We make components for household appliances on our own lines, with our own toolroom, and now want a complete product to sell to retail chains. It is a round robot vacuum cleaner for homes with hard floors, in the middle of the price range: cost matters, but it must not feel cheap.

1. Volume: 100,000 a year. Keep the number of different tools down by sharing pieces where possible.
2. Size: it must go under low furniture, so at most 85 mm high. The body is at most 360 mm across; soft parts may reach further.
3. Mass: at most 2.2 kg empty, so that anyone can carry it with one hand.
4. Dirt: dust, crumbs, grit and hair. Suction 1,800 Pa. It holds 0.2 kg and at least 0.3 litres.
5. Edges: running along a wall, it sweeps to within 10 mm of it.
6. Pace: at least 0.25 m/s, for 1.6 hours on a charge at a mean draw of 18 W.
7. Sills: it crosses edges 10 mm high, with a full bin.
8. Furniture: it notices obstacles ahead, and stops on a touch of at most 5 N anywhere on its front or front flanks.
9. Stairs: it must not drive off them.
10. Charging: it uses our existing 12 V, 1 A adapter with a 5.5 x 2.1 mm barrel plug, and our existing dock. The dock has two contacts, 66 mm apart, that touch from below, and a 38 kHz infrared beacon.
11. Emptying: the owner empties it and changes the filter without tools, and can't put either back the wrong way round.
12. Safety: IEC 60335-2-2. With the dirt container out, no finger may reach the fan.
13. Service: battery and wearing parts are changed with one ordinary screwdriver.

**Design reasoning**

**What the sill and the sofa ask for**

Two needs pull against each other. Low furniture wants a flat body, while a 10 mm sill wants a large wheel. A tyre of radius R on an edge of height h needs a grip of √(R² − (R − h)²) / (R − h). A 50 mm tyre needs 1.33; a 64 mm tyre needs 1.06, which rubber may reach only with a run-up, still to be tested. I take 64 mm. With its arch it reaches 68 mm above the floor, and the body closes at 76 mm.

That rules out a laser turret. It adds some 20 mm, so the rest would have to stay under 65 mm, less than the wheel needs. Infrared sensors behind the front window find obstacles instead.

The worst load on a wheel comes at the sill, when drive torque lifts the nose and two wheels carry everything: (1.9 + 0.2) kg × 9.81 / 2 = 10.3 N each.

**Where the dirt sits**

A bin at the tail would be easy to pull out. But 0.2 kg some 87 mm behind the axle takes 1.6 N off a front caster that carries only about 4 N. So the bin sits between the wheels, almost on the axle line, and lifts out through the top. The battery lies ahead of it and keeps weight on the caster; the fan lies behind it.

The lid takes two thirds of the top. It turns on goosenecks just ahead of the seam, and a press on a mark near the tail frees its latch. Fins and stops key the bin and the filter.

A powered roller would help on carpet, which nobody asks for here. It also adds a drive, and bearings that collect hair. A plain 70 × 11 mm mouth does the work, with a soft scraper behind it. Two side brushes feed it. They stand 104 mm off centre with a radius of 55 mm, so they sweep to 159 mm; the body's widest point is 162 mm. Inward they reach to 49 mm, inside the scraper's wing tips at 58 mm.

**Keeping the wheels on the floor at an edge**

With the caster up on a 10 mm step, the belly touches the edge about 25 mm ahead of centre, before the tyres reach it, and the body rises about 1 mm. A rigid axle would lose its grip there. So each gear case is a swinging arm, 52 mm long, pivoted on its motor's axis. It drops 20°, which is 52 × sin 20° = 18 mm at the wheel.

A spring pulls with 12 N on an ear 26 mm above the pivot, which gives 12 × 26 / 52 = 6 N at the tyre. At rest each wheel carries an estimated 7.3 N, so the arm stays on its upper stop, with 1.3 N to spare.

Skids on the caster fork rise from 4 to about 10.5 mm above the floor and lead the sill to the roller. A ramp on the nozzle leads it under the nozzle's plate.

**Torque from motor to tyre**

Four meshes give (34/12)³ × 32/12 = 60.7 to 1. A 5,600 rpm motor then turns the wheel at 92 rpm, or 0.31 m/s. Rated torque is 0.1 N m a wheel, a thrust of 2 × 0.1 / 0.032 = 6 N. At the sill each wheel needs 10.3 N × 23.2 mm = 0.24 N m, and the peak is 0.25. That is thin.

The last mesh carries 0.25 / 0.0128 = 20 N. At module 0.8 and 5.4 mm of face, with a form factor of 0.3, the tooth root sees about 15 MPa. At module 0.5 and 3 mm it would see about 70, too much for a nylon pinion. The first three meshes stay at module 0.5; the third, with 11 N, sees about 25 MPa at the peak, and its fatigue is to be worked out.

The wheel overhangs its bearings, so its load puts about 21 N on the outer bronze bush, and the last mesh adds up to 10. On 8 × 4 mm that is at most 1 MPa.

The brushes run at 32 to 1, or 155 rpm, and use the same pinion and compound gear as the wheels.

**Air that never passes through the body**

Five litres a second through the mouth would make about 6.5 m/s, enough to lift fine grit; the flow is to be measured. The air passes a flap, the bin, a foam pre-filter and a pleated filter, then a duct, the fan, and a grille in the underside. Foam gaskets seal the joints of the bin and the filter.

The impeller is 60 mm across and turns at 16,000 rpm: 50 m/s at the rim, or ρu² = 3.0 kPa. The 1,800 Pa asked for is 60 % of that, reachable near closed flow. Five bars across the inlet leave no gap wider than 4.2 mm. Three, evenly spread, would leave about 7 mm, and a small child's finger can be thinner than that. The five cover 24 % of the inlet, at some cost in suction.

**A bumper that feels its flanks**

The bumper slides 3 mm on two slotted tongues, 88 mm apart. Two sprung levers push it forward, and each trips its own switch after 2 mm. One central switch would miss a knock on the flank, which mostly turns the bumper. The levers press with about 1.1 N each; with switches and friction I expect about 3 N. A rubber strip stands 2.8 mm proud and takes the contact.

Five obstacle sensors and two beacon receivers ride on the bumper, against a window of infrared-passing polycarbonate. Three more look down at the floor.

**Energy and wiring**

Fan 11 W, wheels up to 4.4 W, brushes 2.2 W and electronics 1 W come to 18.6 W at rated load, so a mean of 18 W is realistic. Four 18650 cells, two in series and two parallel, hold 7.4 V × 4.4 Ah = 32.6 Wh: 1.8 hours. Two cells in series also charge easily from 12 V.

Harnesses run beside the bin well under hooks on the wheel housings, with slack where the arms swing. Left and right leads share a kind of plug, as do the two 12 V inputs; each of the others has its own.

**What 100,000 a year does to the pieces**

At about 40 s a shot, 100,000 shots fill some 1,100 hours, so one cavity is enough for each large piece. Chassis, shell, lid, housings and cases are injection-moulded ABS with walls of about 2 mm, draft, and rounded inside corners. Levers, most gears and the caster fork are acetal, because they slide or flex. Tyres, scraper and strip are moulded rubber; gaskets are die-cut. The dock contacts are stamped brass and the caster stem is headed steel. Motors, bushes, pins, switches, sensors, pack and latch are bought.

**Building and opening it**

The pieces go into the chassis from above or below: contacts, caster, wheel drives and housings, brush drives, fan. The bumper slides on from the front, and then the main board goes in. Battery, nozzle and bin follow. The top is built separately and closed with six screws from below, and the brushes come last. The battery door and the nozzle take two screws each, a brush one; the caster roller pulls out by hand.

**Check against the brief**

- Volume and price: not costed. Tools: met in part. Gears, gear covers, brush drives and levers are shared, but gear cases and wheel housings come in handed pairs. The levers are flat, so a single kind, turned over for the other side, serves both; that saves a mould.
- Size: met, 76.8 of 85 mm high at the button's rim and 324 of 360 mm across the strip.
- Mass: met on the estimate of 1.9 kg, against 2.2.
- Bin: met in volume, about 0.36 litres against 0.3; 0.2 kg fits if the dirt weighs at least 0.56 kg a litre. How well it fills once dirt rises past the flap, 21 mm above the bin's floor, is to be tested; if badly, the chimney must grow. Suction: to be tested.
- Edges: met while the strip touches the wall, at 3 mm of the 10 allowed; following a wall at no more than 7 mm is to be tested.
- Pace: met, 0.31 m/s at 7.4 V against 0.25. Run time: met on paper with new cells, at 1.8 hours against 1.6; to be tested.
- Sills: to be tested. At a crawl the motors have almost nothing to spare. If they stall, their 0.74 A limit must rise and the gears be recalculated.
- Touch: to be tested. A flank knock moves a lever by an estimated 2.8 mm, where 2 trip. Whether the five sensors notice dark furniture ahead is also open to test.
- Stairs: to be tested. The front sensor is 37 mm ahead of the trailing roller, 0.12 s at full pace, but only 19 mm ahead just after reversing, so it must then set off slowly. Nothing looks down behind, so reversing must stay short. After a turn at a stair the edge can lie under the tail, so the controller lets it reverse only as far as it has driven straight ahead since turning.
- Adapter and dock: met in the 5.5 × 2.1 mm socket, 66 mm spacing and 38 kHz receivers; docking to be tested.
- Emptying: met. Lid and bin open by hand; a fin blocks a turned bin, a tab and a lug a turned filter.
- Service: met, with one cross-head driver for the 2.9 mm screws, but a worn tyre means taking off the top and lifting out the wheel drive.
- Safety: the bars stop any finger thicker than 4.2 mm. A small child's finger, and the rest of the standard, are to be tested.

Two more points stay open. In reverse, drive torque adds 0.1 / 0.052 = 1.9 N to the spring's 6 N, which exceeds the wheel's load, so the body rises by an estimated 6 mm; the controller holds the wheels to rated torque there. A spring under 7.3 − 1.9 = 5.4 N at the tyre would cure that, but the grip at an edge must then be worked out. And the exhaust blows down behind the mouth, where it may stir up dust that was missed; if so, the grille must move from the underside to the rear wall.

design.py (build123d, millimetres) builds the pieces and their assembly, and ends with product, the parts list, where each made piece names the folder of its shop programs. Its other words: bodies: what moves as one, the first standing still; joins: how the copies of a body hold; joints: a tree, each at 0 in the pose drawn; after: joints that move first; stops: copies that meet at the end of a range; couples: gears, screws, belts and cables; followers: pushed along until they touch; rolls: how it runs on the floor; springs: their two ends; cables: drawn only; order: each copy with the way it comes from, and how far; show: about six seconds of the product at work; along: threaded on before the wire is fixed; bends: pressed aside as the other moves; limbs: a latch, tab or flap that bends as part of its piece; yearly: how many are made in a year; spec: the ratings, loads, sizes and flows of such a product; drives: what moves each axis; tools: tool points with their payload. Part 1 of 3:

FILE: design.py
"""Slim round robot vacuum with two side brushes and a plain nozzle. It drives toward -y; its left side is +x."""
import functools
import math

from build123d import *


SIDES = (1, -1)
DRAFT, DEEP_DRAFT, BORE_DRAFT, SHUT_OFF = 1, 0.6, 0.55, 3  # the last where a mould's steel shuts on steel
WALL, LEAD_IN = 2, 0.3
COVE, ROOT = WALL / 2, WALL / 4  # inside radii between walls, and at the roots of ribs and bosses
PILOT, CLEAR, BOSS = 2.4, 3.3, 6.2  # for the 2.9 thread-forming screws

# Body
RADIUS, TOP = 160, 76
FLOOR = 9  # underside
BASE = FLOOR + WALL
FRONT_R, FRONT_RIM = 150.5, 19.2  # the body behind the bumper
RAMP_Y, RAMP = -125, 11  # the underside rises toward the nose, to above a 12 mm sill
STERN_Y, STERN = 84, 7  # and toward the tail, which then clears the floor while the caster stands on the sill
STEP_Y, SPLIT = 11, 22  # where the rear wall starts, and where it meets the chassis
SHOULDER, DECK, SKIRT = 69.3, 71.5, 56
CEILING = DECK - WALL
TOWERS = [(s * x, y) for x, y in ((58, -125), (137, 32), (95, 103)) for s in SIDES]  # shell screws
TOWER_TOP = 58

# Top panels
PANEL_R, PANEL_Z = 150.7, 73.5
SEAM_Y, SEAM_GAP = -48.5, 1
REST_R = 147  # rib on which both panels stand
MARK_Y, MARK_D = 133, 14
HINGE_X, HINGE_Y, HINGE_Z, HINGE_PIN, NECK_W, NECK_T = 96, -61.5, 71, 3.6, 22, 4  # goosenecks
NECK_R = SEAM_Y + SEAM_GAP / 2 - HINGE_Y
BRAKE_Y, BRAKE_Z = HINGE_Y + NECK_R + NECK_T + 2, 62.5  # the wall behind a gooseneck's friction pad
NECK_FRONT = HINGE_Y - 4.5  # a gooseneck's opening in the deck runs from here to that wall
PANEL_SCREWS, PANEL_SEAT = [(s * x, y) for x, y in ((HINGE_X + 19, -54), (HINGE_X - 19, -54), (36, -128)) for s in SIDES], 65
LATCH, LATCH_SEAT, LATCH_PRESS, LATCH_LIFT, STRIKE = (12, 10, 15), 69.2, 1.5, 6, (8, 1)  # push-push latch under the mark
STRIKE_Z, LID_PRESS = PANEL_Z - STRIKE[1], round(math.degrees(LATCH_PRESS / (MARK_Y - HINGE_Y)), 2)
BUTTON_Y, BUTTON_L, BUTTON_W, BUTTON_RIM, BUTTON_STROKE, BUTTON_PLAY = -95, 41, 12.5, 0.8, 0.3, 0.3
KEY_BOARD, KEY_BOARD_Z, KEY_H = (38, 44), 63, 5
KEY_BOARD_HOLES = [(14.5, 15), (-14.5, -15)]
PCB = 1.6

# Bumper
BUMPER_Z, BUMPER_END, BUMPER_IN, BUMPER_LEAN, STROKE, ROCK = 19.5, 4, 155.8, 0.8, 3, 1.6
WINDOW_Z, WINDOW_TOP, WINDOW_END, WINDOW_CORNER, WINDOW_IN = 22, 55.3, -8.5, 7, 157.4
STRIP_TOP, STRIP_R = 63, 162.3
TONGUE_X, TONGUE_Y, TONGUE_W, TONGUE_T = 44, -131, 12, 2.2
SLEEVE_D, SLEEVE_H, SLEEVE_FLANGE, SLOT_PLAY = 6, 2.7, 1, 0.3
SHELF_R, TAB_X = 147.3, 142  # inner edges of the sensors' shelves and of the side tabs
LEVER_AT, LEVER_Z, LEVER_T, LEVER_TAIL, LEVER_TIP = (22, -134), 33.2, 2.4, (2, 20), 2.5
LEVER_SEAT, LEVER_ANCHOR_X, LEVER_SPRING_Z, TAIL_R, ANCHOR_NECK = LEVER_Z - 0.1, 62, LEVER_Z + LEVER_T / 2, 3, (4.4, 1.2)
BUMP_SWITCH_AT = (12.1, -118.6)  # trips after 2 mm at its lever's nose; a knock on the flank gives 2.8
ANCHOR_TOP = LEVER_SPRING_Z + ANCHOR_NECK[1] / 2

# Gearing: teeth and modules
FINE, COARSE, SHIFT, BACKLASH = 0.5, 0.8, 0.3, 0.05
PINION, WHEEL, WHEEL_OUT, BRUSH_OUT = 12, 34, 32, 48
FACE, LEVEL, FIRST_LEVEL, END_PLAY = 3, 3.5, 2.5, 0.2
STAGE = FINE * (PINION + WHEEL) / 2
WHEEL_PINS = [COARSE * (PINION + WHEEL_OUT) / 2 + k * STAGE for k in (2, 1, 0)]  # from the output shaft, first gear first
BRUSH_PINS = [FINE * (PINION + BRUSH_OUT) / 2 + k * STAGE for k in (1, 0)]
ARM, BRUSH_SPAN = WHEEL_PINS[0] + STAGE, BRUSH_PINS[0] + STAGE
PIN_D, PIN_SEAT, WHEEL_PIN_L, BRUSH_PIN_L, MOTOR_HOLES = 2, 0.1, 20, 16, 17
SHAFT_D, STUB_D, HEX, RUN = 8, 6, 6.5, 0.2
BUSH_WALL, BUSH_L, WHEEL_PLAY, BRUSH_PLAY = 1, 4, 0.15, 0.2  # the brush's nylon journals swell in damp air

# Wheel modules
AXLE_Y, TYRE_D, TYRE_W, RIM_D, LUGS, TYRE_KEYS, TYRE_STRETCH = 8, 64, 16, 55, 20, 10, 1.6
AXLE_Z = TYRE_D / 2
PIVOT_Y = AXLE_Y + ARM
CASE_X, CASE_R, CASE_SPLIT, CASE_W = 83, 17.5, 17, 21
CASE_SCREWS = [(u, s * 12.5) for u in (14, 41) for s in SIDES]
COLLAR_D, PIVOT_D = 29, 8
TYRE_AT, SHAFT_END = 23, 32  # along the axle, from the motor's face
EAR_H, EAR_HALF, EAR_T, DROP = 26, 2.6, 3, 20
SPRING_X, ANCHOR_Y = CASE_X + CASE_SPLIT - EAR_T / 2, -8
BAY = [(82, -12), (103, -12), (103, -26.5), (124, -26.5), (124, 45), (105, 45), (105, 79), (82, 79)]
HOUSING_SCREWS, HOUSING_ROOF, HOUSING_EAR, SPIGOT = [(93, -19.5), (131.5, -2), (93, 86.5)], 52.5, 3.2, 1.2
HOOKS_Y, HOOK_Z, HOOK_REACH = (-2, 28), 64, 4.2  # cable hooks
LIFT_SWITCH_AT, FLAG_H = (87.6, 42.2), 29

# Side brushes
BRUSH_X, BRUSH_Y, BRUSH_R, TUFTS = 104, -70, 55, 4
BRUSH_TURN = {1: -80, -1: -115}
DISH_R, DISH_TOP = 29, FRONT_RIM - WALL
BRUSH_HEADING, BRUSH_MOTOR_Z, BRUSH_CASE_R, BRUSH_SPLIT, BRUSH_NECK = 235, 40.5, 15.8, 13.5, 13.6
BRUSH_SCREWS, BRUSH_EAR, BRUSH_TAGS = [(-19.3, 0), (14, 19.3), (14, -19.3)], 1.6, [(-8, s * 3) for s in SIDES]
HUB_TOP, HUB_SEAT, HUB_ARM = DISH_TOP - 1.2, 12.6, 13
TUFT_Z, TUFT_D, TUFT_ROOT, TUFT_FLOOR, TUFT_SLOPE = 12.5, 4.2, 6.3, 9.2, 25

# Caster
CASTER_Y, CASTER_CUP, CASTER_ROOF, CASTER_BOSS = -111, 21.5, 29, 39
ROLLER_D, ROLLER_W, TRAIL, STEM_D, STEM_SEAT, SKID_Z = 22, 13, 9, 4, 22.6, 4

# Battery, contacts, boards and sensors
PACK, PACK_Y, PACK_Z, PACK_ROOF = (134, 37, 19), -64, 11.8, 33
DOOR_SCREWS = [(s * 40, -90.5) for s in SIDES]
SUNK, SUNK_CUP, SUNK_T = 2.6, 8.8, 1.6  # cups that keep the underside's screw heads off the floor
PACK_SOCKET = (7 - PACK[0] / 2, PACK_Y)
CONTACT_X, CONTACT_Y, CONTACT_W, CONTACT_L, CONTACT_T, CONTACT_SEAT, CONTACT_HOLE = 33, -110, 14, 16, 0.4, 18, -13
BOARD, BOARD_Y, BOARD_Z = (110, 70), -81, 45
BOARD_HOLES = [(s * 50.5, y) for y in (30, -23) for s in SIDES]
SOCKETS = {"battery": (-36, 29.5), "switch": (-19.5, 29.5), "button": (0, 30), "fan": (20, 30), "charger": (35, 30.5), "dock": (19, -30), "front sensors": (0, -30.5),
           "left sensors": (36, -30.5), "right sensors": (-36, -30.5), "left wheel": (50.5, 14), "right wheel": (-50.5, 14), "left brush": (50.5, -8), "right brush": (-50.5, -8)}
PLUGS = {"battery": "XH5", "switch": "XH4", "fan": "PH4", "charger": "XH2", "dock": "XH2", "button": "PH5", "left wheel": "PH6", "right wheel": "PH6",
         "left brush": "PH2", "right brush": "PH2", "left sensors": "PH7", "right sensors": "PH7", "front sensors": "PH9"}
EYE_R, EYE_Z, EYE_H, EYE_FACE, EYE_TAB = 150.8, 32, 8, 6.5, 1.5
EYE_W, EYE_ANGLES, BEACON_W, BEACON_ANGLE = 14, (0, -62, -29, 29, 62), 7, 7.6
CLIFF_EAR, CLIFF_H = 12.5, 10
CLIFFS = [(0, -139, 12.6, 0), *((s * 131, -15, FLOOR + 1, -90) for s in SIDES)]  # place and turn; all look down outside the brushes' sweep
SWITCH, SWITCH_HOLES, SWITCH_SEAT, SWITCH_TAGS = (12.8, 6.5, 5.8), 6.5, 2.5, 5.08
ROCKER_AT, ROCKER_Z, JACK_Z, JACK_Y = (-66, 106), 19, 52, 157.6

# Air path
MOUTH, MOUTH_Y = (70, 11), -22  # 5 litres a second rise through it at 7 m/s, which lifts grit
NOZZLE_SCREWS, NOZZLE_FRONT = [(s * 78.2, -20) for s in SIDES], PACK_Y + PACK[1] / 2 - 3
SCRAPER_Y, SCRAPER_HALF, SCRAPER_WING, SCRAPER_GAP = -11.8, 38, 20, 0.7
WELL, WELL_TOP = (142, 84), 69.3
BIN, BIN_Z, BIN_RIM, BIN_WALL, BIN_FLANGE = (127, 77.6), 13.2, 65, 1.6, (131, 83.3)
BIN_FIN_Y, BIN_KEY_X = 22, 44
CHIMNEY_TOP, COVER_Z, COVER_T = 36, 66.1, 1.8
KNUCKLE_X, KNUCKLE_Z, KNUCKLE_R, KNUCKLE_Y, COVER_OPEN = -68.2, BIN_RIM - WALL, 2.2, 24, 105
FILTER, FILTER_GAP, CATCH_Z = (96, 51, 11), 1.85, 52
PORT, PORT_Z, PORT_Y = (60, 12), 52.5, 41.5
HANDLE_X, HANDLE_Z, HANDLE_REACH, HANDLE_T = 40, 70.1, 30, 3.6
FAN_Y, FAN_SHAFT, IMPELLER_D, BLADES, BLADE_T = 95, 3, 60, 9, 1.4
FAN_PLATE, SCROLL_Z, SCROLL_TOP, INLET_D, GUARD_PITCH = 20, 30, 44, 32, 5.6
FAN_MOUNTS, FAN_SCREW_R, GROMMET_Z, FAN_POST, WASHER_T = [(44, 84), (-49, 88), (-33, 135)], 19.5, SCROLL_Z - 2.5, SCROLL_Z + 4.3, 0.8
VOLUTE = [IMPELLER_D / 2 + gap for gap in (2.5, 5.5, 13.5)]  # radii at the tongue, half way round and at the outlet
VENT, VENT_X, VENT_Z, VENTS, VENT_PITCH = (26, 35.5), 53, SCROLL_Z - 3, 5, 5.2  # the exhaust's hood, and the grille under it
VENT_AT, ROCKER_TURN = (VENT_X, FAN_Y + VOLUTE[2] - VENT[1] / 2), 30


def lean(height, degrees):
    return height * math.tan(math.radians(degrees))


def bearing(angle, r):
    """A place r from the centre, so many degrees to the left of straight ahead."""
    return r * math.sin(math.radians(angle)), -r * math.cos(math.radians(angle))


def polar(r, angle):
    return r * math.cos(math.radians(angle)), r * math.sin(math.radians(angle))


def both(places):
    return [(s * x, y) for x, y in places for s in SIDES]


def rect(w, h, at=(0, 0), r=0, turn=0):
    with BuildSketch() as sketch:
        with Locations(at):
            RectangleRounded(w, h, r, rotation=turn) if r else Rectangle(w, h, rotation=turn)
    return sketch.sketch


def pill(length, width, at=(0, 0), turn=0):
    with BuildSketch() as sketch:
        with Locations(at):
            SlotOverall(length, width, rotation=turn)
    return sketch.sketch


def outline(points, r=0, grow=0):
    area = sum(a[0] * b[1] - a[1] * b[0] for a, b in zip(points, [*points[1:], points[0]]))
    with BuildSketch() as sketch:
        Polygon(*(points if area > 0 else points[::-1]), align=None)
        if grow:
            offset(amount=grow, kind=Kind.INTERSECTION)
        if r:
            fillet(sketch.vertices(), r)
    return sketch.sketch


def hexagon(flats):
    with BuildSketch() as sketch:
        RegularPolygon(flats / 2, 6, major_radius=False)
    return sketch.sketch


def drafted(sketch, z0, z1, draft=DRAFT, r=0):
    """The sketch at z0, drawn to z1 and narrowing by the draft on its way (widening, if negative). r rounds its edge at z1."""
    way, solids = Vector(0, 0, math.copysign(1, z1 - z0)), []
    for face in sketch.faces():
        solid = Solid.extrude(Pos(0, 0, z0) * face, way * abs(z1 - z0))
        walls = [f for f in solid.faces() if abs(f.normal_at().Z) < 0.5]
        solid = solid.draft(walls, Plane((0, 0, z0), z_dir=way), draft) if draft else solid
        solids.append(solid.fillet(r, solid.faces().sort_by(Axis((0, 0, 0), way))[-1].edges()) if r else solid)
    return solids[0] if len(solids) == 1 else Part(solids)


def turned(profile):
    """A profile of (radius, z) revolved about z, with its seam to the rear. A third number rounds that corner."""
    section = outline([corner[:2] for corner in profile]).face()
    for r, z, blend in (corner for corner in profile if len(corner) > 2):
        section = section.fillet_2d(blend, [section.vertices().sort_by_distance((r, z, 0))[0]])
    return Solid.revolve(Plane.YZ * section, 360, Axis.Z)


def across(sketch, x0, x1):
    """A sketch in (y, z) drawn along x."""
    return Solid.extrude((Plane.YZ.offset(x0) * sketch).face(), (x1 - x0, 0, 0))


def lengthwise(sketch, y0, y1):
    """A sketch in (x, z) drawn along y."""
    return Solid.extrude((Plane.XZ.offset(-y0) * sketch).face(), (0, y1 - y0, 0))


def rod(start, way, d, length):
    return Solid.make_cylinder(d / 2, length, Plane(start, z_dir=way))


def pad(sketch, z0, z1, draft=DRAFT, r=0):
    add(drafted(sketch, z0, z1, draft, r))


def pocket(sketch, z0, z1, draft=DRAFT, r=0):
    add(drafted(sketch, z0, z1, draft, r), mode=Mode.SUBTRACT)


def cove(r, where=lambda edge: True):
    """Rounds the inside corners that the last feature has made."""
    sides = {edge: [] for edge in edges(Select.LAST)}
    for face in faces():
        for edge in face.edges():
            if edge in sides:
                sides[edge].append((face.normal_at(edge @ 0.5), edge % 0.5))
    fillet([edge for edge, pair in sides.items() if len(pair) == 2 and pair[0][0].cross(pair[1][0]).dot(pair[0][1]) < -0.5 and where(edge)], r)


def footed(solid, plate, r):
    """A wall on its plate, with the inside corner between the two rounded."""
    with BuildPart() as joined:
        add(plate)
        add(solid)
        cove(r)
    return joined.part


def posts(places, d, z0, z1, draft=DRAFT, mode=Mode.ADD):
    """Round posts, d across at z0 and narrowing toward z1."""
    height = abs(z1 - z0)
    with Locations(*[Plane((x, y, z0), x_dir=(1, 0, 0), z_dir=(0, 0, z1 - z0)).location for x, y in places]):
        foot = (Align.CENTER, Align.CENTER, Align.MIN)
        Cone(d / 2, d / 2 - lean(height, draft), height, align=foot, mode=mode) if draft else Cylinder(d / 2, height, align=foot, mode=mode)


def holes(places, d, z0, z1, draft=0):
    posts(places, d, z0, z1, draft, Mode.SUBTRACT)


def bores(places, d, mouth, floor, draft=0, lead=LEAD_IN):
    """Holes with a lead-in chamfer at the mouth."""
    holes(places, d, mouth, floor, draft)
    holes(places, d + 2 * lead, mouth, mouth + math.copysign(1.2 * lead, floor - mouth), 45)


def bosses(places, tip, root, d=BOSS, depth=None, r=0):
    """Screw bosses from their tip to their root, which r rounds, cored for the screw."""
    posts(places, d, tip, root, -DEEP_DRAFT)
    if r:
        cove(r)
    bores(places, PILOT, tip, tip + math.copysign(depth, root - tip) if depth else root, BORE_DRAFT)


CENTRE = [(0, 0)]


# ---------------------------------------------------------------- body

def brush_drive_place(side):
    """The brush drive hangs motor up; its x runs from the brush to the motor."""
    x, y = polar(1, BRUSH_HEADING)
    return Plane((side * BRUSH_X, BRUSH_Y, BRUSH_MOTOR_Z), x_dir=(side * x, y, 0), z_dir=(0, 0, -1)).location


def brush_screws():
    return [tuple((brush_drive_place(s) * Pos(*at)).position)[:2] for s in SIDES for at in BRUSH_SCREWS]


def cliff_places():
    return [Pos(x, y, z) * Rot(0, 0, turn) for x, y, z, turn in CLIFFS]


def cliff_windows():
    return [place * drafted(rect(16.5, 7.5), -3, 6, -DRAFT) for place in cliff_places()]


def behind_window(angles):
    return [Pos(*bearing(angle, EYE_R), EYE_Z) * Rot(0, 0, angle) for angle in angles]


EYES, BEACONS = behind_window(EYE_ANGLES), behind_window([s * BEACON_ANGLE for s in SIDES])


def holder_holes(width):
    """Where a sensor's holder takes its screw, and its peg."""
    return (width / 2 + 3.5, 0), (2.5 - width / 2, 0)


def rear_half(y, z0, z1):
    """All that lies behind y, with draft from the shell's seam."""
    return across(outline([(y + lean(abs(z - SPLIT), DRAFT), z) for z in (z0, z1)] + [(200, z1), (200, z0)]), -200, 200)


def ramps(z):
    """What the nose and the tail lose above z."""
    return [across(outline([(y, z), (y + run, z + lean(abs(run), slope)), (y + run, z - 1), (y, z - 1)]), -200, 200) for y, run, slope in ((RAMP_Y, -40, RAMP), (STERN_Y, 80, STERN))]


def brush_recess(side, grow=0):
    """The dish over a brush, open to the rim."""
    with BuildPart() as recess:
        posts([(side * BRUSH_X, BRUSH_Y)], 2 * (DISH_R + 1 + 1.3 * grow), FLOOR - 1, DISH_TOP + grow / 2, 40)
        mouth = [(side * x, y) for x, y in ((101, -68), (109, -128), (185, -100), (185, 4), (151, 4), (118, -64))]
        pad(outline(mouth, grow=1.2 * grow), FLOOR - 1, DISH_TOP + grow / 2, 25)
        if not grow:
            fillet(recess.faces().sort_by(Axis.Z)[-1].edges(), COVE)
    return recess.part


def brush_dome(side):
    """The wall over that dish, as it stands on the tub's floor."""
    with BuildPart() as dome:
        add(footed(brush_recess(side, WALL), drafted(rect(420, 420), FLOOR - 2, BASE, 0), COVE))
        extrude(dome.faces().sort_by(Axis.Z)[-1], WALL / 2, dir=(0, 0, 1))
    return dome.part


def door_outline(grow=0):
    with BuildSketch() as sketch:
        with Locations((0, PACK_Y - 0.75)):
            RectangleRounded(PACK[0] + 4 + 2 * grow, PACK[1] + 3.1 + 2 * grow, 2 + grow)
        with Locations(*[(x, y + 3) for x, y in DOOR_SCREWS]):
            SlotOverall(15.6 + 2 * grow, 9.6 + 2 * grow, rotation=90)
    return sketch.sketch


def bay_outline(side, grow=0):
    return outline([(side * x, y) for x, y in BAY], 1.5, grow)


def saddles(side):
    """The two bearings of a suspension arm, half in the chassis and half in the wheel housing."""
    return [rod((side * (CASE_X - 6), PIVOT_Y, AXLE_Z), (side, 0, 0), COLLAR_D + 2 * RUN, 8),
            rod((side * (CASE_X + CASE_W - 2), PIVOT_Y, AXLE_Z), (side, 0, 0), PIVOT_D + 2 * RUN, 8)]


def switch_holes(at, along):
    return [(at[0] + s * along[0] * SWITCH_HOLES / 2, at[1] + s * along[1] * SWITCH_HOLES / 2) for s in SIDES]


def switch_mounts(places, along, roof):
    """Two seats for each D2F microswitch: one with a peg, one cored for its screw."""
    pegs, screws = zip(*(switch_holes(at, along) for at in places))
    posts(pegs + screws, 4.4, roof + SWITCH_SEAT, roof, -DRAFT)
    posts(pegs, 1.85, roof + SWITCH_SEAT, roof + SWITCH_SEAT + 3)
    holes(screws, 1.6, roof + SWITCH_SEAT, roof - WALL, BORE_DRAFT)


def tub_room(wall):
    """The room inside a wall of the tub, over the sloping floor, with the corner between the two rounded."""
    with BuildPart() as room:
        add(turned([(0, BASE), *wall, (0, SPLIT + 2)]))
        add(ramps(BASE), mode=Mode.SUBTRACT)
        fillet([edge for y in (RAMP_Y, STERN_Y) for edge in room.edges().filter_by(Axis.X).filter_by_position(Axis.Y, y - 0.1, y + 0.1)], 60)
        floor = room.faces().filter_by(lambda face: face.normal_at().Z < -0.95)
        fillet([edge for edge in floor.edges() if edge.geom_type != GeomType.LINE], COVE)
    return room.part


def make_chassis():
    with BuildPart() as room:
        add(tub_room([(148.4, BASE), (153.3, 13.9, WALL), (156, 19.3, WALL), (156.1, SPLIT + 2)]))
        add(rear_half(STEP_Y + WALL, FLOOR, SPLIT - 0.01).fuse(across(rect(187, 5, (106.5, SPLIT + 2.49)), -200, 200)), mode=Mode.INTERSECT)
        add(tub_room([(143.3, BASE), (146.9, 14.1, WALL), (FRONT_R - WALL, FRONT_RIM), (FRONT_R - WALL + 0.1, SPLIT + 2)]))
        add([brush_dome(s) for s in SIDES], mode=Mode.SUBTRACT)
    with BuildPart() as chassis:
        # Tub: the rear slopes out to the shell, the front stays behind the bumper
        add(turned([(0, FLOOR), (149, FLOOR), (155, 12.5), (RADIUS - 0.2, SPLIT), (0, SPLIT)]))
        add(rear_half(STEP_Y, FLOOR - 1, SPLIT), mode=Mode.INTERSECT)
        add(turned([(0, FLOOR), (144, FLOOR), (148.6, 13), (FRONT_R, FRONT_RIM), (0, FRONT_RIM)]))
        add(turned([(150, SPLIT), (157.6, SPLIT), (157.4, SPLIT + 2), (150, SPLIT + 2)]) & rear_half(STEP_Y + 4, SPLIT, SPLIT + 2))
        add(room.part, mode=Mode.SUBTRACT)
        # Flats in the rim ahead of the front screws
        for s in SIDES:
            add(Rot(0, 0, s * 24) * drafted(rect(14, 12, (0, -152.5)), FLOOR - 1, FRONT_RIM - 2, 17), mode=Mode.SUBTRACT)

        # Bin well, battery bay, caster cup and wheel bays
        well = drafted(rect(WELL[0] + 3.2, WELL[1] + 3.2, r=9.6), WELL_TOP, FLOOR + 1, -0.5)
        bay = drafted(rect(PACK[0] + 5.4, PACK[1] + 16, (0, PACK_Y + 5), 3.5), BASE, PACK_ROOF, r=2.8)
        posts([(0, CASTER_Y)], 2 * (CASTER_CUP + WALL), BASE, CASTER_ROOF)
        cove(COVE)
        add(footed(drafted(door_outline(2.4), BASE, BASE + WALL), drafted(door_outline(4), FLOOR, BASE, 0), COVE))
        add(footed(bay, drafted(rect(200, 200), BASE, BASE + WALL, 0), COVE) & drafted(door_outline(2.4), BASE, PACK_ROOF))
        add(footed([well, bay], drafted(rect(200, 180), FLOOR, BASE, 0), COVE) & drafted(rect(160, 100), FLOOR, TOP, 0))
        pocket(rect(*WELL, r=8), WELL_TOP, BASE, 0.5, COVE)
        pocket(rect(12, 1.2, (0, -WELL[1] / 2)), WELL_TOP, BIN_RIM - 4)  # clears the bin cover's gate mark
        pocket(rect(PORT[0] + 15, 12, (0, WELL[1] / 2)), WELL_TOP, PORT_Z - 13)
        pad(rect(1.9, 3.4, (BIN_KEY_X, 0.7 - WELL[1] / 2)), BIN_RIM - 3, BASE, -0.5)  # stops a bin that is the wrong way round
        pocket(rect(PACK[0] + 1.4, PACK[1] + 2, (0, PACK_Y), 1.5), BASE, PACK_ROOF - WALL, r=0.8)
        pocket(door_outline(0.45), FLOOR, BASE)
        pocket(rect(10, 19, PACK_SOCKET, 2), PACK_ROOF - WALL, PACK_ROOF)
        posts([(0, CASTER_Y)], 9, CASTER_ROOF, CASTER_BOSS)
        cove(COVE)
        holes([(0, CASTER_Y)], 2 * CASTER_CUP, FLOOR, CASTER_ROOF - WALL, DRAFT)
        cove(COVE)
        bores([(0, CASTER_Y)], STEM_D + RUN + 2 * lean(CASTER_BOSS - CASTER_ROOF + WALL, BORE_DRAFT), CASTER_ROOF - WALL, CASTER_BOSS, BORE_DRAFT)
        for s in SIDES:
            pad(bay_outline(s, WALL), AXLE_Z, BASE, -DEEP_DRAFT)
            cove(COVE)
            pocket(bay_outline(s), AXLE_Z, FLOOR, DEEP_DRAFT)
            add(saddles(s), mode=Mode.SUBTRACT)

        # Towers for the shell's screws
        posts(TOWERS, 11.4, BASE, TOWER_TOP + 1.5, DEEP_DRAFT)
        cove(COVE)
        holes(TOWERS, 7.4, FLOOR, TOWER_TOP - WALL, DEEP_DRAFT)
        holes(TOWERS, BOSS + 0.5, TOWER_TOP + 1.5, TOWER_TOP, DRAFT)
        holes(TOWERS, CLEAR, TOWER_TOP - WALL, TOWER_TOP)

        # Bosses for the modules (places, tip, root, diameter and the pilot's depth)
        tall = [(x, BOARD_Y + y) for x, y in BOARD_HOLES if y < 0]
        ears = [(place * Pos(CLIFF_EAR, 0)).position for place in cliff_places()]
        screw_bosses = [
            (both(HOUSING_SCREWS[::2]), AXLE_Z + SPIGOT, BASE, BOSS, AXLE_Z - BASE),
            (both(HOUSING_SCREWS[1:2]), AXLE_Z, BASE, BOSS, AXLE_Z - BASE),
            (brush_screws(), BRUSH_MOTOR_Z - BRUSH_SPLIT - WALL, BASE, BOSS, 6.5),
            (both([(TONGUE_X, TONGUE_Y)]), FRONT_RIM, BASE, 8.4, 7),
            (both([LEVER_AT]), LEVER_SEAT, BASE, 8.4, 20),
            (both([(CONTACT_X, CONTACT_Y + CONTACT_HOLE)]), CONTACT_SEAT, BASE, BOSS, CONTACT_SEAT - BASE),
            ([(x, BOARD_Y + y) for x, y in BOARD_HOLES if y > 0], BOARD_Z, PACK_ROOF, BOSS, BOARD_Z - PACK_ROOF),
            (tall, BOARD_Z, BASE, 6.6, 10),
            *(([(ear.X, ear.Y)], ear.Z + CLIFF_H, BASE, BOSS, 8.7) for ear in ears)]
        with BuildPart():
            for places, tip, root, d, _ in screw_bosses:
                posts(places, d, tip, root, -DEEP_DRAFT)
        cove(ROOT)
        with BuildPart(mode=Mode.SUBTRACT):
            for places, tip, _, _, depth in screw_bosses:
                posts(places, PILOT, tip, tip - depth, BORE_DRAFT)
                posts(places, PILOT + 2 * LEAD_IN, tip, tip - 1.2 * LEAD_IN, 45)
            posts(tall, 4, FLOOR, BOARD_Z - 11.5, DEEP_DRAFT)

        # Anchors for the levers' springs, seats for the switches, the fan, the door and the nozzle
        anchors = both([(LEVER_ANCHOR_X, LEVER_AT[1] + LEVER_TAIL[1])])
        posts(anchors, BOSS, ANCHOR_TOP - ANCHOR_NECK[1], BASE, -DEEP_DRAFT)
        cove(ROOT)
        posts(anchors, ANCHOR_NECK[0], ANCHOR_TOP, ANCHOR_TOP - ANCHOR_NECK[1], -DRAFT)  # the spring's hook lies round it, under a screw's head
        holes(anchors, PILOT, ANCHOR_TOP, ANCHOR_TOP - 10.5, BORE_DRAFT)
        holes(anchors, 3.6, FLOOR, ANCHOR_TOP - 12, DEEP_DRAFT)
        switch_mounts(both([BUMP_SWITCH_AT]), (0, 1), CASTER_ROOF)
        posts(FAN_MOUNTS, 8, GROMMET_Z, BASE, -DRAFT)
        cove(COVE)
        posts(FAN_MOUNTS, 5.1, GROMMET_Z, FAN_POST, DEEP_DRAFT)
        holes(FAN_MOUNTS, PILOT, FAN_POST, FAN_POST - 10, BORE_DRAFT)
        holes(FAN_MOUNTS, 4.8, FLOOR, FAN_POST - 11.5, DRAFT)
        seats = [(DOOR_SCREWS, FLOOR + SUNK + SUNK_T), (NOZZLE_SCREWS, FLOOR - WALL + SUNK + SUNK_T)]
        with BuildPart():
            for places, seat in seats:
                posts(places, SUNK_CUP + 3.8, BASE, seat + 1.7)
        with BuildPart():
            for places, seat in seats:
                posts(places, BOSS, seat + 10.2, seat + 1.7, -DRAFT)
        cove(ROOT)
        with BuildPart(mode=Mode.SUBTRACT):
            for places, seat in seats:
                posts(places, SUNK_CUP + 0.5, FLOOR, seat, DRAFT)
                posts(places, PILOT, seat, seat + 8.7, BORE_DRAFT)
                posts(places, PILOT + 2 * LEAD_IN, seat, seat + 1.2 * LEAD_IN, 45)
        add([*cliff_windows(), *(brush_recess(s) for s in SIDES)], mode=Mode.SUBTRACT)

        # Openings: brush shafts, nozzle, dock contacts, exhaust and main switch
        bores(both([(BRUSH_X, BRUSH_Y)]), BRUSH_NECK + RUN, FRONT_RIM, DISH_TOP)
        pocket(rect(MOUTH[0] + 4.4, MOUTH[1] + 4.4, (0, MOUTH_Y), 5.2), FLOOR, BASE)
        add([drafted(rect(CONTACT_W + 0.8, CONTACT_L + 0.8, place), FLOOR, BASE) for place in both([(CONTACT_X, CONTACT_Y)])], mode=Mode.SUBTRACT)
        pad(rect(VENT[0] + 2 * WALL, VENT[1] + 2 * WALL, VENT_AT, 8), VENT_Z, BASE, -DRAFT)
        cove(COVE, lambda edge: edge.center().Z > BASE + 1)
        pocket(rect(*VENT, VENT_AT, 6), VENT_Z - WALL, FLOOR, -DRAFT)
        cove(ROOT)
        with BuildPart(mode=Mode.SUBTRACT):
            for k in range(VENTS):
                off = k - VENTS // 2
                pad(pill(VENT[1] - 1.5 - 1.2 * off**2, 3.6, (VENT_AT[0] + off * VENT_PITCH, VENT_AT[1]), 90), VENT_Z - WALL, VENT_Z)
        pad(rect(31, 25, ROCKER_AT, 4, ROCKER_TURN), BASE, ROCKER_Z + 1.8, 5, 2.8)
        cove(COVE)
        pocket(rect(27.4, 21.4, ROCKER_AT, 2.2, ROCKER_TURN), FLOOR, ROCKER_Z, 5, COVE)
        pocket(rect(19.2, 12.9, ROCKER_AT, turn=ROCKER_TURN), ROCKER_Z, ROCKER_Z + 1.8, 0)
        add(ramps(FLOOR), mode=Mode.SUBTRACT)
    return chassis.part


def shell_body(inset=0):
    """The upper shell as a solid, or the room inside it."""
    foot, corner = SPLIT - inset / 2, [COVE] * bool(inset)
    brow = [(FRONT_R - 0.3 - inset, DECK - inset, COVE)] if inset else [(FRONT_R - 0.3, DECK - 0.2), (FRONT_R - 1, DECK)]
    with BuildPart() as body:
        add(turned([(0, foot), (RADIUS - inset, foot), (RADIUS - 0.6 - inset, SHOULDER - 0.8 * inset, *corner), (FRONT_R - 1 - inset / 5, DECK - inset), (0, DECK - inset)]))
        add(rear_half(STEP_Y + inset, foot, DECK), mode=Mode.INTERSECT)
        if inset:
            fillet(body.faces().sort_by(Axis.Y)[0].edges().filter_by_position(Axis.Z, foot + 1, DECK), 0.8)
        add(turned([(0, foot), (FRONT_R + 0.3 - inset, foot), *brow, (0, DECK - inset)]))
    return body.part


def jack_core():
    return [rod((0, 150, JACK_Z), (0, 1, 0), 8.2, JACK_Y - 150), rod((0, JACK_Y, JACK_Z), (0, 1, 0), 12, 60)]


def front_opening():
    return drafted(rect(400, 200, (0, -125)), SPLIT - 1, SKIRT, 5)


def make_upper_shell():
    with BuildPart() as shell:
        add(shell_body())
        add(shell_body(WALL), mode=Mode.SUBTRACT)
        # Open behind the window, for the sensors and the bumper's tongues
        add(front_opening(), mode=Mode.SUBTRACT)
        # Openings for the bin and the button board
        pocket(rect(WELL[0] + 0.4, WELL[1] + 0.4, r=8.2), DECK, CEILING)
        pocket(rect(KEY_BOARD[0] + 3, BUTTON_L + 12, (0, BUTTON_Y), 3), DECK, CEILING)
        bosses(TOWERS, TOWER_TOP, CEILING, r=ROOT)
        # Cups that take the front panel's bosses, hinge seats, and the walls that back the friction pads
        posts(PANEL_SCREWS, 10.2, PANEL_SEAT - WALL, CEILING, -DRAFT)
        cove(ROOT)
        for s in SIDES:
            pad(rect(NECK_W + 3, WALL, (s * HINGE_X, BRAKE_Y + WALL / 2)), CEILING, BRAKE_Z, DEEP_DRAFT)
            cove(ROOT)
            add(footed(drafted(rect(NECK_W + 15, 18, (s * HINGE_X, HINGE_Y - 1.5), 3), CEILING, HINGE_Z - 3.8), drafted(rect(NECK_W + 20, 24, (s * HINGE_X, HINGE_Y - 1.5)), CEILING, CEILING + 1, 0), ROOT))
            pocket(rect(NECK_W + 0.7, BRAKE_Y - NECK_FRONT, (s * HINGE_X, (BRAKE_Y + NECK_FRONT) / 2), 0.8), DECK, HINGE_Z - 3.8)
            add(across(pill(12, HINGE_PIN + RUN, (HINGE_Y, HINGE_Z + 6 - (HINGE_PIN + RUN) / 2), 90), s * HINGE_X - NECK_W / 2 - 4.5, s * HINGE_X + NECK_W / 2 + 4.5), mode=Mode.SUBTRACT)
        holes(PANEL_SCREWS, BOSS + 0.3, PANEL_SEAT, DECK, -DRAFT)
        holes(PANEL_SCREWS, CLEAR, PANEL_SEAT - WALL, PANEL_SEAT)
        # Seat of the lid's latch
        pad(rect(LATCH[0] + 8.4, LATCH[1] + 8.4, (0, MARK_Y), 3), CEILING, LATCH_SEAT - WALL)
        cove(ROOT)
        pocket(rect(LATCH[0] + 4.6, LATCH[1] + 4.6, (0, MARK_Y), 1), DECK, LATCH_SEAT)
        pocket(rect(LATCH[0] + 0.2, LATCH[1] + 0.2, (0, MARK_Y)), LATCH_SEAT, LATCH_SEAT - WALL, 0)
        # Seat of the 5.5 x 2.1 charging socket
        add(across(outline([(156.1, JACK_Z - 9), (158.6, JACK_Z - 9), (158.3, SHOULDER - 1), (155.8, SHOULDER - 0.5)]), -10, 10) & drafted(rect(18, 20, (0, 155)), DECK, JACK_Z - 10))
        add(jack_core(), mode=Mode.SUBTRACT)
    return shell.part


def top_disc(side):
    """The top plate ahead of the seam (-1) or behind it (1), with the rib that it stands on."""
    with BuildPart() as disc:
        posts(CENTRE, 2 * PANEL_R, PANEL_Z, TOP)
        fillet(disc.edges().filter_by(GeomType.CIRCLE).sort_by(Axis.Z)[-1], 1.4)
        add(turned([(REST_R - 1.5, PANEL_Z), (REST_R, PANEL_Z), (REST_R - 0.1, DECK), (REST_R - 1.4, DECK)]))
        edge = SEAM_Y + side * SEAM_GAP / 2
        keep = [(edge, DECK - 1), (edge, TOP - 0.5), (edge + side * 1.5, TOP + 1), (side * 200, TOP + 1), (side * 200, DECK - 1)]
        add(across(outline(keep), -200, 200), mode=Mode.INTERSECT)
    return disc.part


def make_front_panel():
    with BuildPart() as panel:
        add(top_disc(-1))
        pad(pill(BUTTON_L + 4, BUTTON_W + 4, (0, BUTTON_Y), 90), TOP, TOP + BUTTON_RIM, 30)
        pocket(pill(BUTTON_L + 0.5, BUTTON_W + 0.5, (0, BUTTON_Y), 90), PANEL_Z, TOP + BUTTON_RIM)
        # Screw bosses, and pads that keep the lid's pins down
        bosses(PANEL_SCREWS, PANEL_SEAT, PANEL_Z)
        bosses([(x, BUTTON_Y + y) for x, y in KEY_BOARD_HOLES], KEY_BOARD_Z + PCB, PANEL_Z)
        for x, y in both([(HINGE_X + s * (NECK_W / 2 + 2.5), HINGE_Y) for s in SIDES]):
            pad(rect(3, 6, (x, y)), PANEL_Z, HINGE_Z + (HINGE_PIN + RUN) / 2)
    return panel.part


def neck_width(side):
    return drafted(rect(NECK_W, 60, (side * HINGE_X, HINGE_Y)), PANEL_Z, HINGE_Z - 20, 3)


def gooseneck():
    """The side view of a hinge arm: down from the lid's edge, under the front panel and up to the pin."""
    hub, outer = HINGE_PIN / 2 + 0.4, NECK_R + NECK_T
    with BuildSketch() as neck:
        with Locations((HINGE_Y, HINGE_Z)):
            Circle(outer)
            Circle(NECK_R, mode=Mode.SUBTRACT)
            Rectangle(outer, outer, align=(Align.MIN, Align.MAX), mode=Mode.INTERSECT)
            add(outline([(NECK_R, 0), (outer, 0), (outer + 0.1, PANEL_Z - HINGE_Z), (NECK_R, PANEL_Z - HINGE_Z)]))
            add(outline([(-hub, 0), (0.3 - hub, -outer + 1), (0, -outer), (hub + 0.3, -NECK_R - 1), (hub, 0)]))
            Circle(hub)
    return neck.sketch


def make_lid():
    with BuildPart() as lid:
        add(top_disc(1))
        # Its rib stands off the deck until the lid is pressed
        add(across(outline([(HINGE_Y, DECK), (200, DECK + lean(200 - HINGE_Y, LID_PRESS)), (200, DECK - 1), (HINGE_Y, DECK - 1)]), -200, 200), mode=Mode.SUBTRACT)
        # Ring that marks where to press
        add(Pos(0, MARK_Y) * turned([(MARK_D / 2, TOP), (MARK_D / 2 - 0.3, TOP + 0.35), (MARK_D / 2 - 1.5, TOP + 0.35), (MARK_D / 2 - 1.8, TOP)]))
        # Goosenecks, the strike's seat and the ribs that keep the bin in its well
        for s in SIDES:
            add(across(gooseneck(), s * HINGE_X - NECK_W, s * HINGE_X + NECK_W) & neck_width(s))
            add(rod((s * HINGE_X - NECK_W / 2 - 4, HINGE_Y, HINGE_Z), (1, 0, 0), HINGE_PIN, NECK_W + 8))
            pad(rect(1.5, 16, (s * 55, MOUTH_Y - 2)), PANEL_Z, COVER_Z + COVER_T + 0.4)
        posts([(0, MARK_Y)], STRIKE[0] + 3, PANEL_Z, STRIKE_Z)
        holes([(0, MARK_Y)], STRIKE[0] + 0.15, STRIKE_Z, PANEL_Z)
    return lid.part


def make_button():
    crown, shoulder = TOP + BUTTON_RIM - 0.2, PANEL_Z - BUTTON_PLAY
    flange = shoulder - 1.2
    with BuildPart() as button:
        pad(pill(BUTTON_L, BUTTON_W, turn=90), shoulder, crown)
        chamfer(button.faces().sort_by(Axis.Z)[-1].edges(), 0.3)
        # Flange and the stem over the key
        pad(pill(BUTTON_L + 4, BUTTON_W + 4, turn=90), shoulder, flange)
        pocket(pill(BUTTON_L - 3, BUTTON_W - 3, turn=90), flange, crown - 1.6)
        posts(CENTRE, 2.8, crown - 1.6, KEY_BOARD_Z + PCB + KEY_H)
    return button.part


# ---------------------------------------------------------------- bumper

def bumper_r(z):
    return RADIUS - lean(z - BUMPER_Z, BUMPER_LEAN)


def bumper_room():
    return turned([(0, BUMPER_Z), (BUMPER_IN, BUMPER_Z), (BUMPER_IN + lean(TOP - BUMPER_Z, 0.55), TOP), (0, TOP)])


def window_back(play=0):
    r = WINDOW_IN - play
    return turned([(0, WINDOW_Z - 1), (r, WINDOW_Z - 1), (r + lean(WINDOW_TOP - WINDOW_Z + 2, 0.55), WINDOW_TOP + 1), (0, WINDOW_TOP + 1)])


def window_shape(inset=0):
    """The window's side view, drawn right across the robot."""
    low, high, end = WINDOW_Z + inset, WINDOW_TOP - inset, WINDOW_END - inset
    with BuildSketch() as shape:
        add(outline([(-220, low), (end, low), (end - lean(high - low, DRAFT), high), (-220, high)]))
        fillet(shape.vertices().sort_by(Axis.X)[-1], WINDOW_CORNER - inset)
    return across(shape.sketch, -220, 220)


def make_bumper():
    with BuildPart() as opening:
        add(window_shape(2.2))
        for s in SIDES:
            pocket(rect(TONGUE_W + 4, 100, (s * TONGUE_X, -150)), WINDOW_Z, WINDOW_TOP)
    with BuildSketch() as side_view:
        add(outline([(-200, BUMPER_Z), (BUMPER_END + 0.6, BUMPER_Z), (BUMPER_END, TOP - 6.5), (BUMPER_END - 7.5, TOP), (-200, TOP)]))
        fillet(side_view.vertices().sort_by(Axis.X)[2:4], 4)
    with BuildPart() as bumper:
        add(turned([(0, BUMPER_Z), (RADIUS, BUMPER_Z), (bumper_r(TOP - 0.8), TOP - 0.8), (bumper_r(TOP) - 0.8, TOP), (0, TOP)]))
        add(bumper_room(), mode=Mode.SUBTRACT)
        add(across(side_view.sketch, -200, 200), mode=Mode.INTERSECT)
        add(window_shape(-0.1) - window_back(0.05), mode=Mode.SUBTRACT)
        add(opening.part, mode=Mode.SUBTRACT)
        # Slotted tongues, shelves for the sensors, and tabs that slide between chassis and shell
        with BuildSketch(mode=Mode.PRIVATE) as deck:
            for middle, half in ((0, EYE_ANGLES[3] + 6.5), *((angle + 1.5, 4.8) for angle in EYE_ANGLES[1::3])):
                add(outline([(0, 0), bearing(middle - half, 250), bearing(middle + half, 250)]))
            Circle(SHELF_R, mode=Mode.SUBTRACT)
            for s in SIDES:
                add(pill(44, TONGUE_W, (s * TONGUE_X, TONGUE_Y - 15), 90))
                add(outline([(s * TONGUE_X + k * half, TONGUE_Y - y) for k, half, y in ((1, 4, 2), (1, 24, 32), (-1, 24, 32), (-1, 4, 2))]))
                add(pill(40, 14, (s * (TAB_X + 20), -7)))
            Circle(BUMPER_IN + 1, mode=Mode.INTERSECT)
        extrude(Pos(0, 0, BUMPER_Z) * deck.sketch, TONGUE_T, dir=(0, 0, 1))
        for s in SIDES:
            pocket(pill(SLEEVE_D + STROKE + 0.1, SLEEVE_D + SLOT_PLAY, (s * TONGUE_X, TONGUE_Y - STROKE / 2), 90), BUMPER_Z, BUMPER_Z + TONGUE_T, 0)
        # A boss and a peg set each sensor against the window
        for places, width in ((EYES, EYE_W), (BEACONS, BEACON_W)):
            screws, pegs = ([tuple((place * Pos(*hole)).position)[:2] for place in places] for hole in holder_holes(width))
            bosses(screws, EYE_Z, BUMPER_Z + TONGUE_T)
            posts(pegs, 3.4, EYE_Z, BUMPER_Z + TONGUE_T, -DEEP_DRAFT)
            posts(pegs, 2, EYE_Z, EYE_Z + 2, 3)
    return bumper.part


def make_window():
    with BuildPart() as window:
        add(turned([(0, WINDOW_Z), (bumper_r(WINDOW_Z), WINDOW_Z), (bumper_r(WINDOW_TOP - 1.4), WINDOW_TOP - 1.4), (bumper_r(WINDOW_TOP) - 0.7, WINDOW_TOP), (0, WINDOW_TOP)]))  # its upper edge is bevelled
        add(window_back(), mode=Mode.SUBTRACT)
        add(window_shape(), mode=Mode.INTERSECT)
    return window.part


def make_buffer_strip():
    low = WINDOW_TOP + 0.1
    with BuildSketch() as side_view:
        add(outline([(-200, low), (WINDOW_END - 0.6, low), (WINDOW_END - 0.8, STRIP_TOP), (-200, STRIP_TOP)]))
        fillet(side_view.vertices().sort_by(Axis.X)[2], 4)
    with BuildPart() as strip:
        add(turned([(bumper_r(low), low), (STRIP_R, low), (STRIP_R - 0.1, STRIP_TOP - 0.5), (STRIP_R - 0.6, STRIP_TOP), (bumper_r(STRIP_TOP), STRIP_TOP)]))
        add(across(side_view.sketch, -200, 200), mode=Mode.INTERSECT)
    return strip.part


def tuft_axis(r):
    """A point on the axis of a tuft's socket, and the way that it points."""
    return (r, 0, TUFT_Z - lean(r - TUFT_ROOT, TUFT_SLOPE)), (polar(1, -TUFT_SLOPE)[0], 0, polar(1, -TUFT_SLOPE)[1])


def make_tuft():
    """A bundle of nylon bristles: it leaves the hub sloping down, and the floor bends its end up by 13 mm and fans it out."""
    neck = HUB_ARM + 1.5
    rows = [(neck, tuft_axis(neck)[0][2], TUFT_D, TUFT_D, TUFT_SLOPE), (20, 6.6, 5.4, 4.5, 20), (27, 4.6, 7.2, 5, 12), (35, 3.5, 9.5, 5.7, 4), (44, 3.25, 13, 6.2, 0), (BRUSH_R, 3.35, 17, 6.5, 0)]
    with BuildPart() as tuft:
        for r, z, wide, thick, droop in rows:
            with BuildSketch(Plane((r, 0, z), x_dir=(0, 1, 0), z_dir=(polar(1, -droop)[0], 0, polar(1, -droop)[1]))):
                Ellipse(wide / 2 + 0.001, thick / 2)
        loft()
        add(rod(*tuft_axis(TUFT_ROOT), TUFT_D - 0.15, neck - TUFT_ROOT + 1.3))
        for y, deep in ((-4.4, 9), (-1.4, 15), (1.7, 11), (4.6, 13)):
            pocket(outline([(BRUSH_R - deep, y * (1 - deep / 42)), (BRUSH_R + 1, y - 0.6), (BRUSH_R + 1, y + 0.6)]), -1, 8, 0)
    return tuft.part


def lever_tip():
    """Centre of the lever's nose from its pivot, where it touches the bumper's post."""
    r = BUMPER_IN + lean(LEVER_Z - BUMPER_Z, 0.55) - LEVER_TIP - 0.02
    return TONGUE_X - 2 - LEVER_AT[0], -math.sqrt(r**2 - (TONGUE_X - 2) ** 2) - LEVER_AT[1]


def make_lever():
    """The left one; it is flat, and turned over it serves the right side."""
    tip, tail = lever_tip(), LEVER_TAIL
    with BuildPart() as part:
        with BuildSketch():
            Circle(5.5)
            for end, r in ((tip, LEVER_TIP), (tail, TAIL_R)):
                SlotCenterPoint((end[0] / 2, end[1] / 2), end, 2 * r)
            Circle((SLEEVE_D + SLOT_PLAY) / 2, mode=Mode.SUBTRACT)
        extrude(amount=LEVER_T)
        holes([(tail[0] + 0.6, tail[1])], 1.8, 0, LEVER_T)  # closed eye for the spring's hook
    return part.part


def make_sleeve():
    with BuildPart() as sleeve:
        add(turned([(CLEAR / 2, 0), (SLEEVE_D / 2 - 0.3, 0), (SLEEVE_D / 2, 0.3), (SLEEVE_D / 2, SLEEVE_H), (5, SLEEVE_H), (5, SLEEVE_H + SLEEVE_FLANGE), (CLEAR / 2, SLEEVE_H + SLEEVE_FLANGE)]))
    return sleeve.part

def spring(outer, wire, length):
    with BuildPart() as tube:
        posts(CENTRE, outer, 0, length, 0)
        holes(CENTRE, outer - 2 * wire, 0, length)
    return tube.part


# Tension springs: outside diameter, wire and fitted length between the faces that their hooks reach over
TAIL_X, TAIL_Y = LEVER_AT[0] + LEVER_TAIL[0] + TAIL_R, LEVER_AT[1] + LEVER_TAIL[1]
LEVER_SPRING = 5.5, 0.4, LEVER_ANCHOR_X - BOSS / 2 - TAIL_X
WHEEL_SPRING = 7, 0.9, PIVOT_Y - ANCHOR_Y - 2 * EAR_HALF


def make_lever_spring():
    return spring(*LEVER_SPRING)


def make_wheel_spring():
    return spring(*WHEEL_SPRING)


# ---------------------------------------------------------------- gears

@functools.cache
def teeth(module, count):
    """20 degree involute teeth. Pinions are shifted out and have a gap on x; wheels are shifted in and have a tooth there."""
    shift, turn = (SHIFT, 180 / count) if count == PINION else (-SHIFT, 0)
    pitch, pressure = module * count / 2, math.radians(20)
    base, tip, root = pitch * math.cos(pressure), pitch + module * (1 + shift), pitch - module * (1.25 - shift)
    thick = module * (math.pi / 2 + 2 * shift * math.tan(pressure)) - BACKLASH
    start = max(base, root + 0.15 * module)

    def half(r):
        angle = math.acos(base / r)
        return math.degrees(thick / (2 * pitch) + math.tan(pressure) - pressure - math.tan(angle) + angle)

    radii, foot = (start, (start + tip) / 2, tip), half(start) + math.degrees(0.1 * module / root)
    up, down = ([polar(r, turn + s * half(r)) for r in radii] for s in (-1, 1))
    with BuildLine() as tooth:
        Line(polar(root, turn - foot), up[0])
        ThreePointArc(*up)
        Line(up[2], down[2])
        ThreePointArc(*down)
        Polyline(down[0], polar(root, turn + foot), polar(root, turn + 360 / count - foot))
    with BuildSketch() as wheel:
        make_face([edge.rotate(Axis.Z, k * 360 / count) for k in range(count) for edge in tooth.edges()])
    return wheel.sketch


def level(k):
    """Where the wheel of a gear train's k-th stage starts, from the motor's face."""
    return FIRST_LEVEL + k * LEVEL


def make_motor_pinion():
    with BuildPart() as pinion:
        extrude(teeth(FINE, PINION), FACE + 0.5)
        bores(CENTRE, PIN_D - 0.06, 0, FACE + 0.5)
    return pinion.part


def compound(module, length):
    with BuildPart() as gear:
        extrude(teeth(FINE, WHEEL), FACE)
        extrude(teeth(module, PINION), length)
        bores(CENTRE, PIN_D + 0.12, 0, length)
    return gear.part


GEAR_L, LAST_GEAR_L = 2 * LEVEL, CASE_W - WALL - END_PLAY - level(2)


def make_compound_gear():
    return compound(FINE, GEAR_L)


def make_last_gear():
    with BuildPart() as gear:
        add(compound(COARSE, LAST_GEAR_L))
        holes(CENTRE, 4.4, LAST_GEAR_L, LAST_GEAR_L - 2.5, DRAFT)
    return gear.part


def output_shaft(z0, shoulder, end, play):
    """A journal up to the shoulder, then the hexagon that drives the hub, cored for its screw."""
    posts(CENTRE, SHAFT_D - play, z0, shoulder, BORE_DRAFT)
    pad(hexagon(HEX), shoulder, end, DEEP_DRAFT)
    bores(CENTRE, PILOT, end, end - 9.5, BORE_DRAFT)


def make_wheel_gear():
    low, high = level(3), CASE_W - WALL - 0.6
    with BuildPart() as gear:
        extrude(Pos(0, 0, low) * teeth(COARSE, WHEEL_OUT), high - low)
        holes(CENTRE, 19, high, low + 2.4, DRAFT)
        posts(CENTRE, SHAFT_D + 1.6, low + 2.4, CASE_W - WALL - END_PLAY)
        posts(CENTRE, STUB_D - WHEEL_PLAY, low, low - 4.5, BORE_DRAFT)
        output_shaft(CASE_W - WALL - END_PLAY, CASE_W + 3.3, SHAFT_END, WHEEL_PLAY)
        holes(CENTRE, 3.4, low - 4.5, SHAFT_END - 11, DRAFT)
    return gear.part


def make_brush_gear():
    low, end = level(2), BRUSH_MOTOR_Z - HUB_SEAT
    with BuildPart() as gear:
        extrude(Pos(0, 0, low) * teeth(FINE, BRUSH_OUT), FACE)
        posts(CENTRE, SHAFT_D + 2, low + FACE, BRUSH_SPLIT - END_PLAY)
        posts(CENTRE, STUB_D - BRUSH_PLAY, low, low - 4.5, BORE_DRAFT)
        output_shaft(BRUSH_SPLIT - END_PLAY, BRUSH_MOTOR_Z - HUB_TOP - RUN, end, BRUSH_PLAY)
        holes(CENTRE, 3.4, low - 4.5, end - 11, DRAFT)
    return gear.part


def case_outline(span, r):
    return pill(span + 2 * r, 2 * r, (span / 2, 0))


def bush_seat(shaft, mouth, end):
    """A lead-in, the press seat and its shoulder, and room for the shaft beyond."""
    way, d = math.copysign(1, end - mouth), shaft + 2 * BUSH_WALL
    holes(CENTRE, d + 0.4, mouth, mouth + way * 1.2, 12)
    holes(CENTRE, d - 0.06, mouth, mouth + way * BUSH_L)
    holes(CENTRE, shaft + 0.8, mouth, end, DRAFT)


def gear_cup(span, r, depth, pins):
    """The half of a gear case that carries the motor, the gear pins and the output shaft's inner bearing."""
    pad(case_outline(span, r), depth, 0, r=1.2)
    pocket(case_outline(span, r - WALL), depth, WALL, r=COVE)
    for k, u in enumerate(pins):
        posts([(u, 0)], 4.2, level(k) - END_PLAY, WALL, -DRAFT)
        if k:  # the motor's face closes the first pin's hole
            cove(ROOT)
            posts([(u, 0)], 4.6, 0, -0.7)
        bores([(u, 0)], PIN_D - 0.03, level(k) - END_PLAY, PIN_SEAT if k else 0)
    top = level(len(pins)) - END_PLAY
    posts(CENTRE, STUB_D + 5.2, top, WALL, -DRAFT)
    cove(ROOT)
    bush_seat(STUB_D, top, WALL)
    holes([(span, 0)], 6.5, 0, WALL)
    holes([(span, s * MOTOR_HOLES / 2) for s in SIDES], CLEAR, 0, WALL)


def gear_lid(span, r, face, pins, tops, pin_end):
    """What a gear case's cover carries inside: a lip at each end, and a boss over each gear."""
    with BuildSketch(mode=Mode.PRIVATE) as lip:
        add(case_outline(span, r - WALL - 0.1))
        add(case_outline(span, r - WALL - 1.3), mode=Mode.SUBTRACT)
        add(rect(span - 6, 2 * r, (span / 2, 0)), mode=Mode.SUBTRACT)
    extrude(Pos(0, 0, face[0] - 1.2) * lip.sketch, face[1] - face[0] + 1.2, dir=(0, 0, 1))
    for u, top in zip(pins, tops):
        if top + END_PLAY < face[1] - 0.01:
            posts([(u, 0)], 4.2, top + END_PLAY, face[1], -DRAFT)
        bores([(u, 0)], PIN_D + 0.25, top + END_PLAY, pin_end + RUN, BORE_DRAFT)


# ---------------------------------------------------------------- wheel modules

def wheel_drive_place(side):
    """The drive's z runs outward along the axle from the motor's face, its x aft along the arm."""
    return Plane((side * CASE_X, AXLE_Y, AXLE_Z), x_dir=(0, 1, 0), z_dir=(side, 0, 0)).location


def gear_case(side):
    with BuildPart() as case:
        # Spring ear, and the flag that trips the lift switch
        pad(outline([(ARM - EAR_HALF, side * 15), (ARM + 5, side * 15), (ARM + EAR_HALF + 0.6, side * (FLAG_H + 1.6)), (ARM - EAR_HALF, side * (FLAG_H + 1.6))], 1.5), CASE_SPLIT, CASE_SPLIT - EAR_T, 0)
        pad(rect(2, FLAG_H - 16, (ARM - EAR_HALF + 1, side * (FLAG_H + 16) / 2)), CASE_SPLIT - EAR_T, 5)
        holes([(ARM, side * EAR_H)], 2.2, CASE_SPLIT, CASE_SPLIT - EAR_T)
        gear_cup(ARM, CASE_R, CASE_SPLIT, WHEEL_PINS)
        with BuildSketch(mode=Mode.PRIVATE) as columns:
            for u, v in CASE_SCREWS:
                add(pill(10.8, 5.4, (u, v + math.copysign(2.7, v)), 90))
            add(case_outline(ARM, CASE_R - 1), mode=Mode.INTERSECT)
        pad(columns.sketch, CASE_SPLIT, WALL, -DEEP_DRAFT)
        cove(ROOT)
        bores(CASE_SCREWS, PILOT, CASE_SPLIT, WALL, BORE_DRAFT)
        # The collar round the motor is the arm's inner pivot
        posts([(ARM, 0)], COLLAR_D + 2.5, 0, -0.7)
        posts([(ARM, 0)], COLLAR_D, -0.7, -3.6, 0)
        holes([(ARM, 0)], COLLAR_D - 4, -3.6, 0, DRAFT)
    return case.part


def make_left_gear_case():
    return gear_case(1)


def make_right_gear_case():
    return gear_case(-1)


def make_gear_cover():
    inside = CASE_W - WALL
    with BuildPart() as cover:
        pad(case_outline(ARM, CASE_R), CASE_SPLIT, CASE_W)
        pocket(case_outline(ARM, CASE_R - WALL - 0.4), CASE_SPLIT, inside, 0)
        posts(CASE_SCREWS, 8.8, CASE_SPLIT, inside, -DRAFT)
        posts([(u, 0) for u in WHEEL_PINS], 4.6, CASE_W, CASE_W + 0.6)
        gear_lid(ARM, CASE_R, (CASE_SPLIT, inside), WHEEL_PINS, [level(0) + GEAR_L, level(1) + GEAR_L, level(2) + LAST_GEAR_L], PIN_SEAT + WHEEL_PIN_L)
        holes(CASE_SCREWS, 6.1, CASE_W, CASE_SPLIT + 1.5, DRAFT)
        holes(CASE_SCREWS, CLEAR, CASE_SPLIT, CASE_SPLIT + 1.5)
        # Output bearing, the ring that keeps hair out, and the arm's outer pivot
        posts(CENTRE, SHAFT_D + 5.6, CASE_W, CASE_W + 3.1)
        bush_seat(SHAFT_D, inside, CASE_W + 3.1)
        add(turned([(9, CASE_W), (10.4, CASE_W), (10.3, CASE_W + 4.5), (9.1, CASE_W + 4.5)]))
        posts([(ARM, 0)], PIVOT_D + 3, CASE_W, CASE_W + 0.7)
        posts([(ARM, 0)], PIVOT_D, CASE_W + 0.7, CASE_W + 3.6, 0)
        holes([(ARM, 0)], PIVOT_D - 3.6, CASE_W + 3.6, CASE_W, DRAFT)
    return cover.part


def make_wheel_hub():
    r, out, seat = RIM_D / 2, TYRE_AT + TYRE_W, SHAFT_END + WALL
    with BuildPart() as hub:
        add(turned([(r - 1.7, TYRE_AT), (r + 1.5, TYRE_AT), (r + 1.5, TYRE_AT + 1), (r + 0.15, TYRE_AT + 1), (r - 0.05, out), (3.4, out), (3.3, seat), (CLEAR / 2, seat), (CLEAR / 2, SHAFT_END),
                    (2.5, SHAFT_END), (2.5, CASE_W + 3.5), (5.3, CASE_W + 3.5), (5.5, out - WALL, COVE), (11.1, out - WALL, ROOT), (11.3, TYRE_AT), (12.4, TYRE_AT), (12.6, out - WALL, COVE), (r - 1.95, out - WALL, COVE)]))
        pocket(hexagon(HEX + 0.1), CASE_W + 3.5, SHAFT_END, DEEP_DRAFT)
        for k in range(TYRE_KEYS):
            pad(rect(2.4, 2, polar(r + 0.2, k * 360 / TYRE_KEYS), turn=k * 360 / TYRE_KEYS), TYRE_AT + 1, out - 1, DEEP_DRAFT)
        add([drafted(rect(r - 13.2, 1.3, polar((r + 10.8) / 2, 60 * k), turn=60 * k), out - WALL, out - 8) for k in range(6)])
        cove(ROOT)
    return hub.part
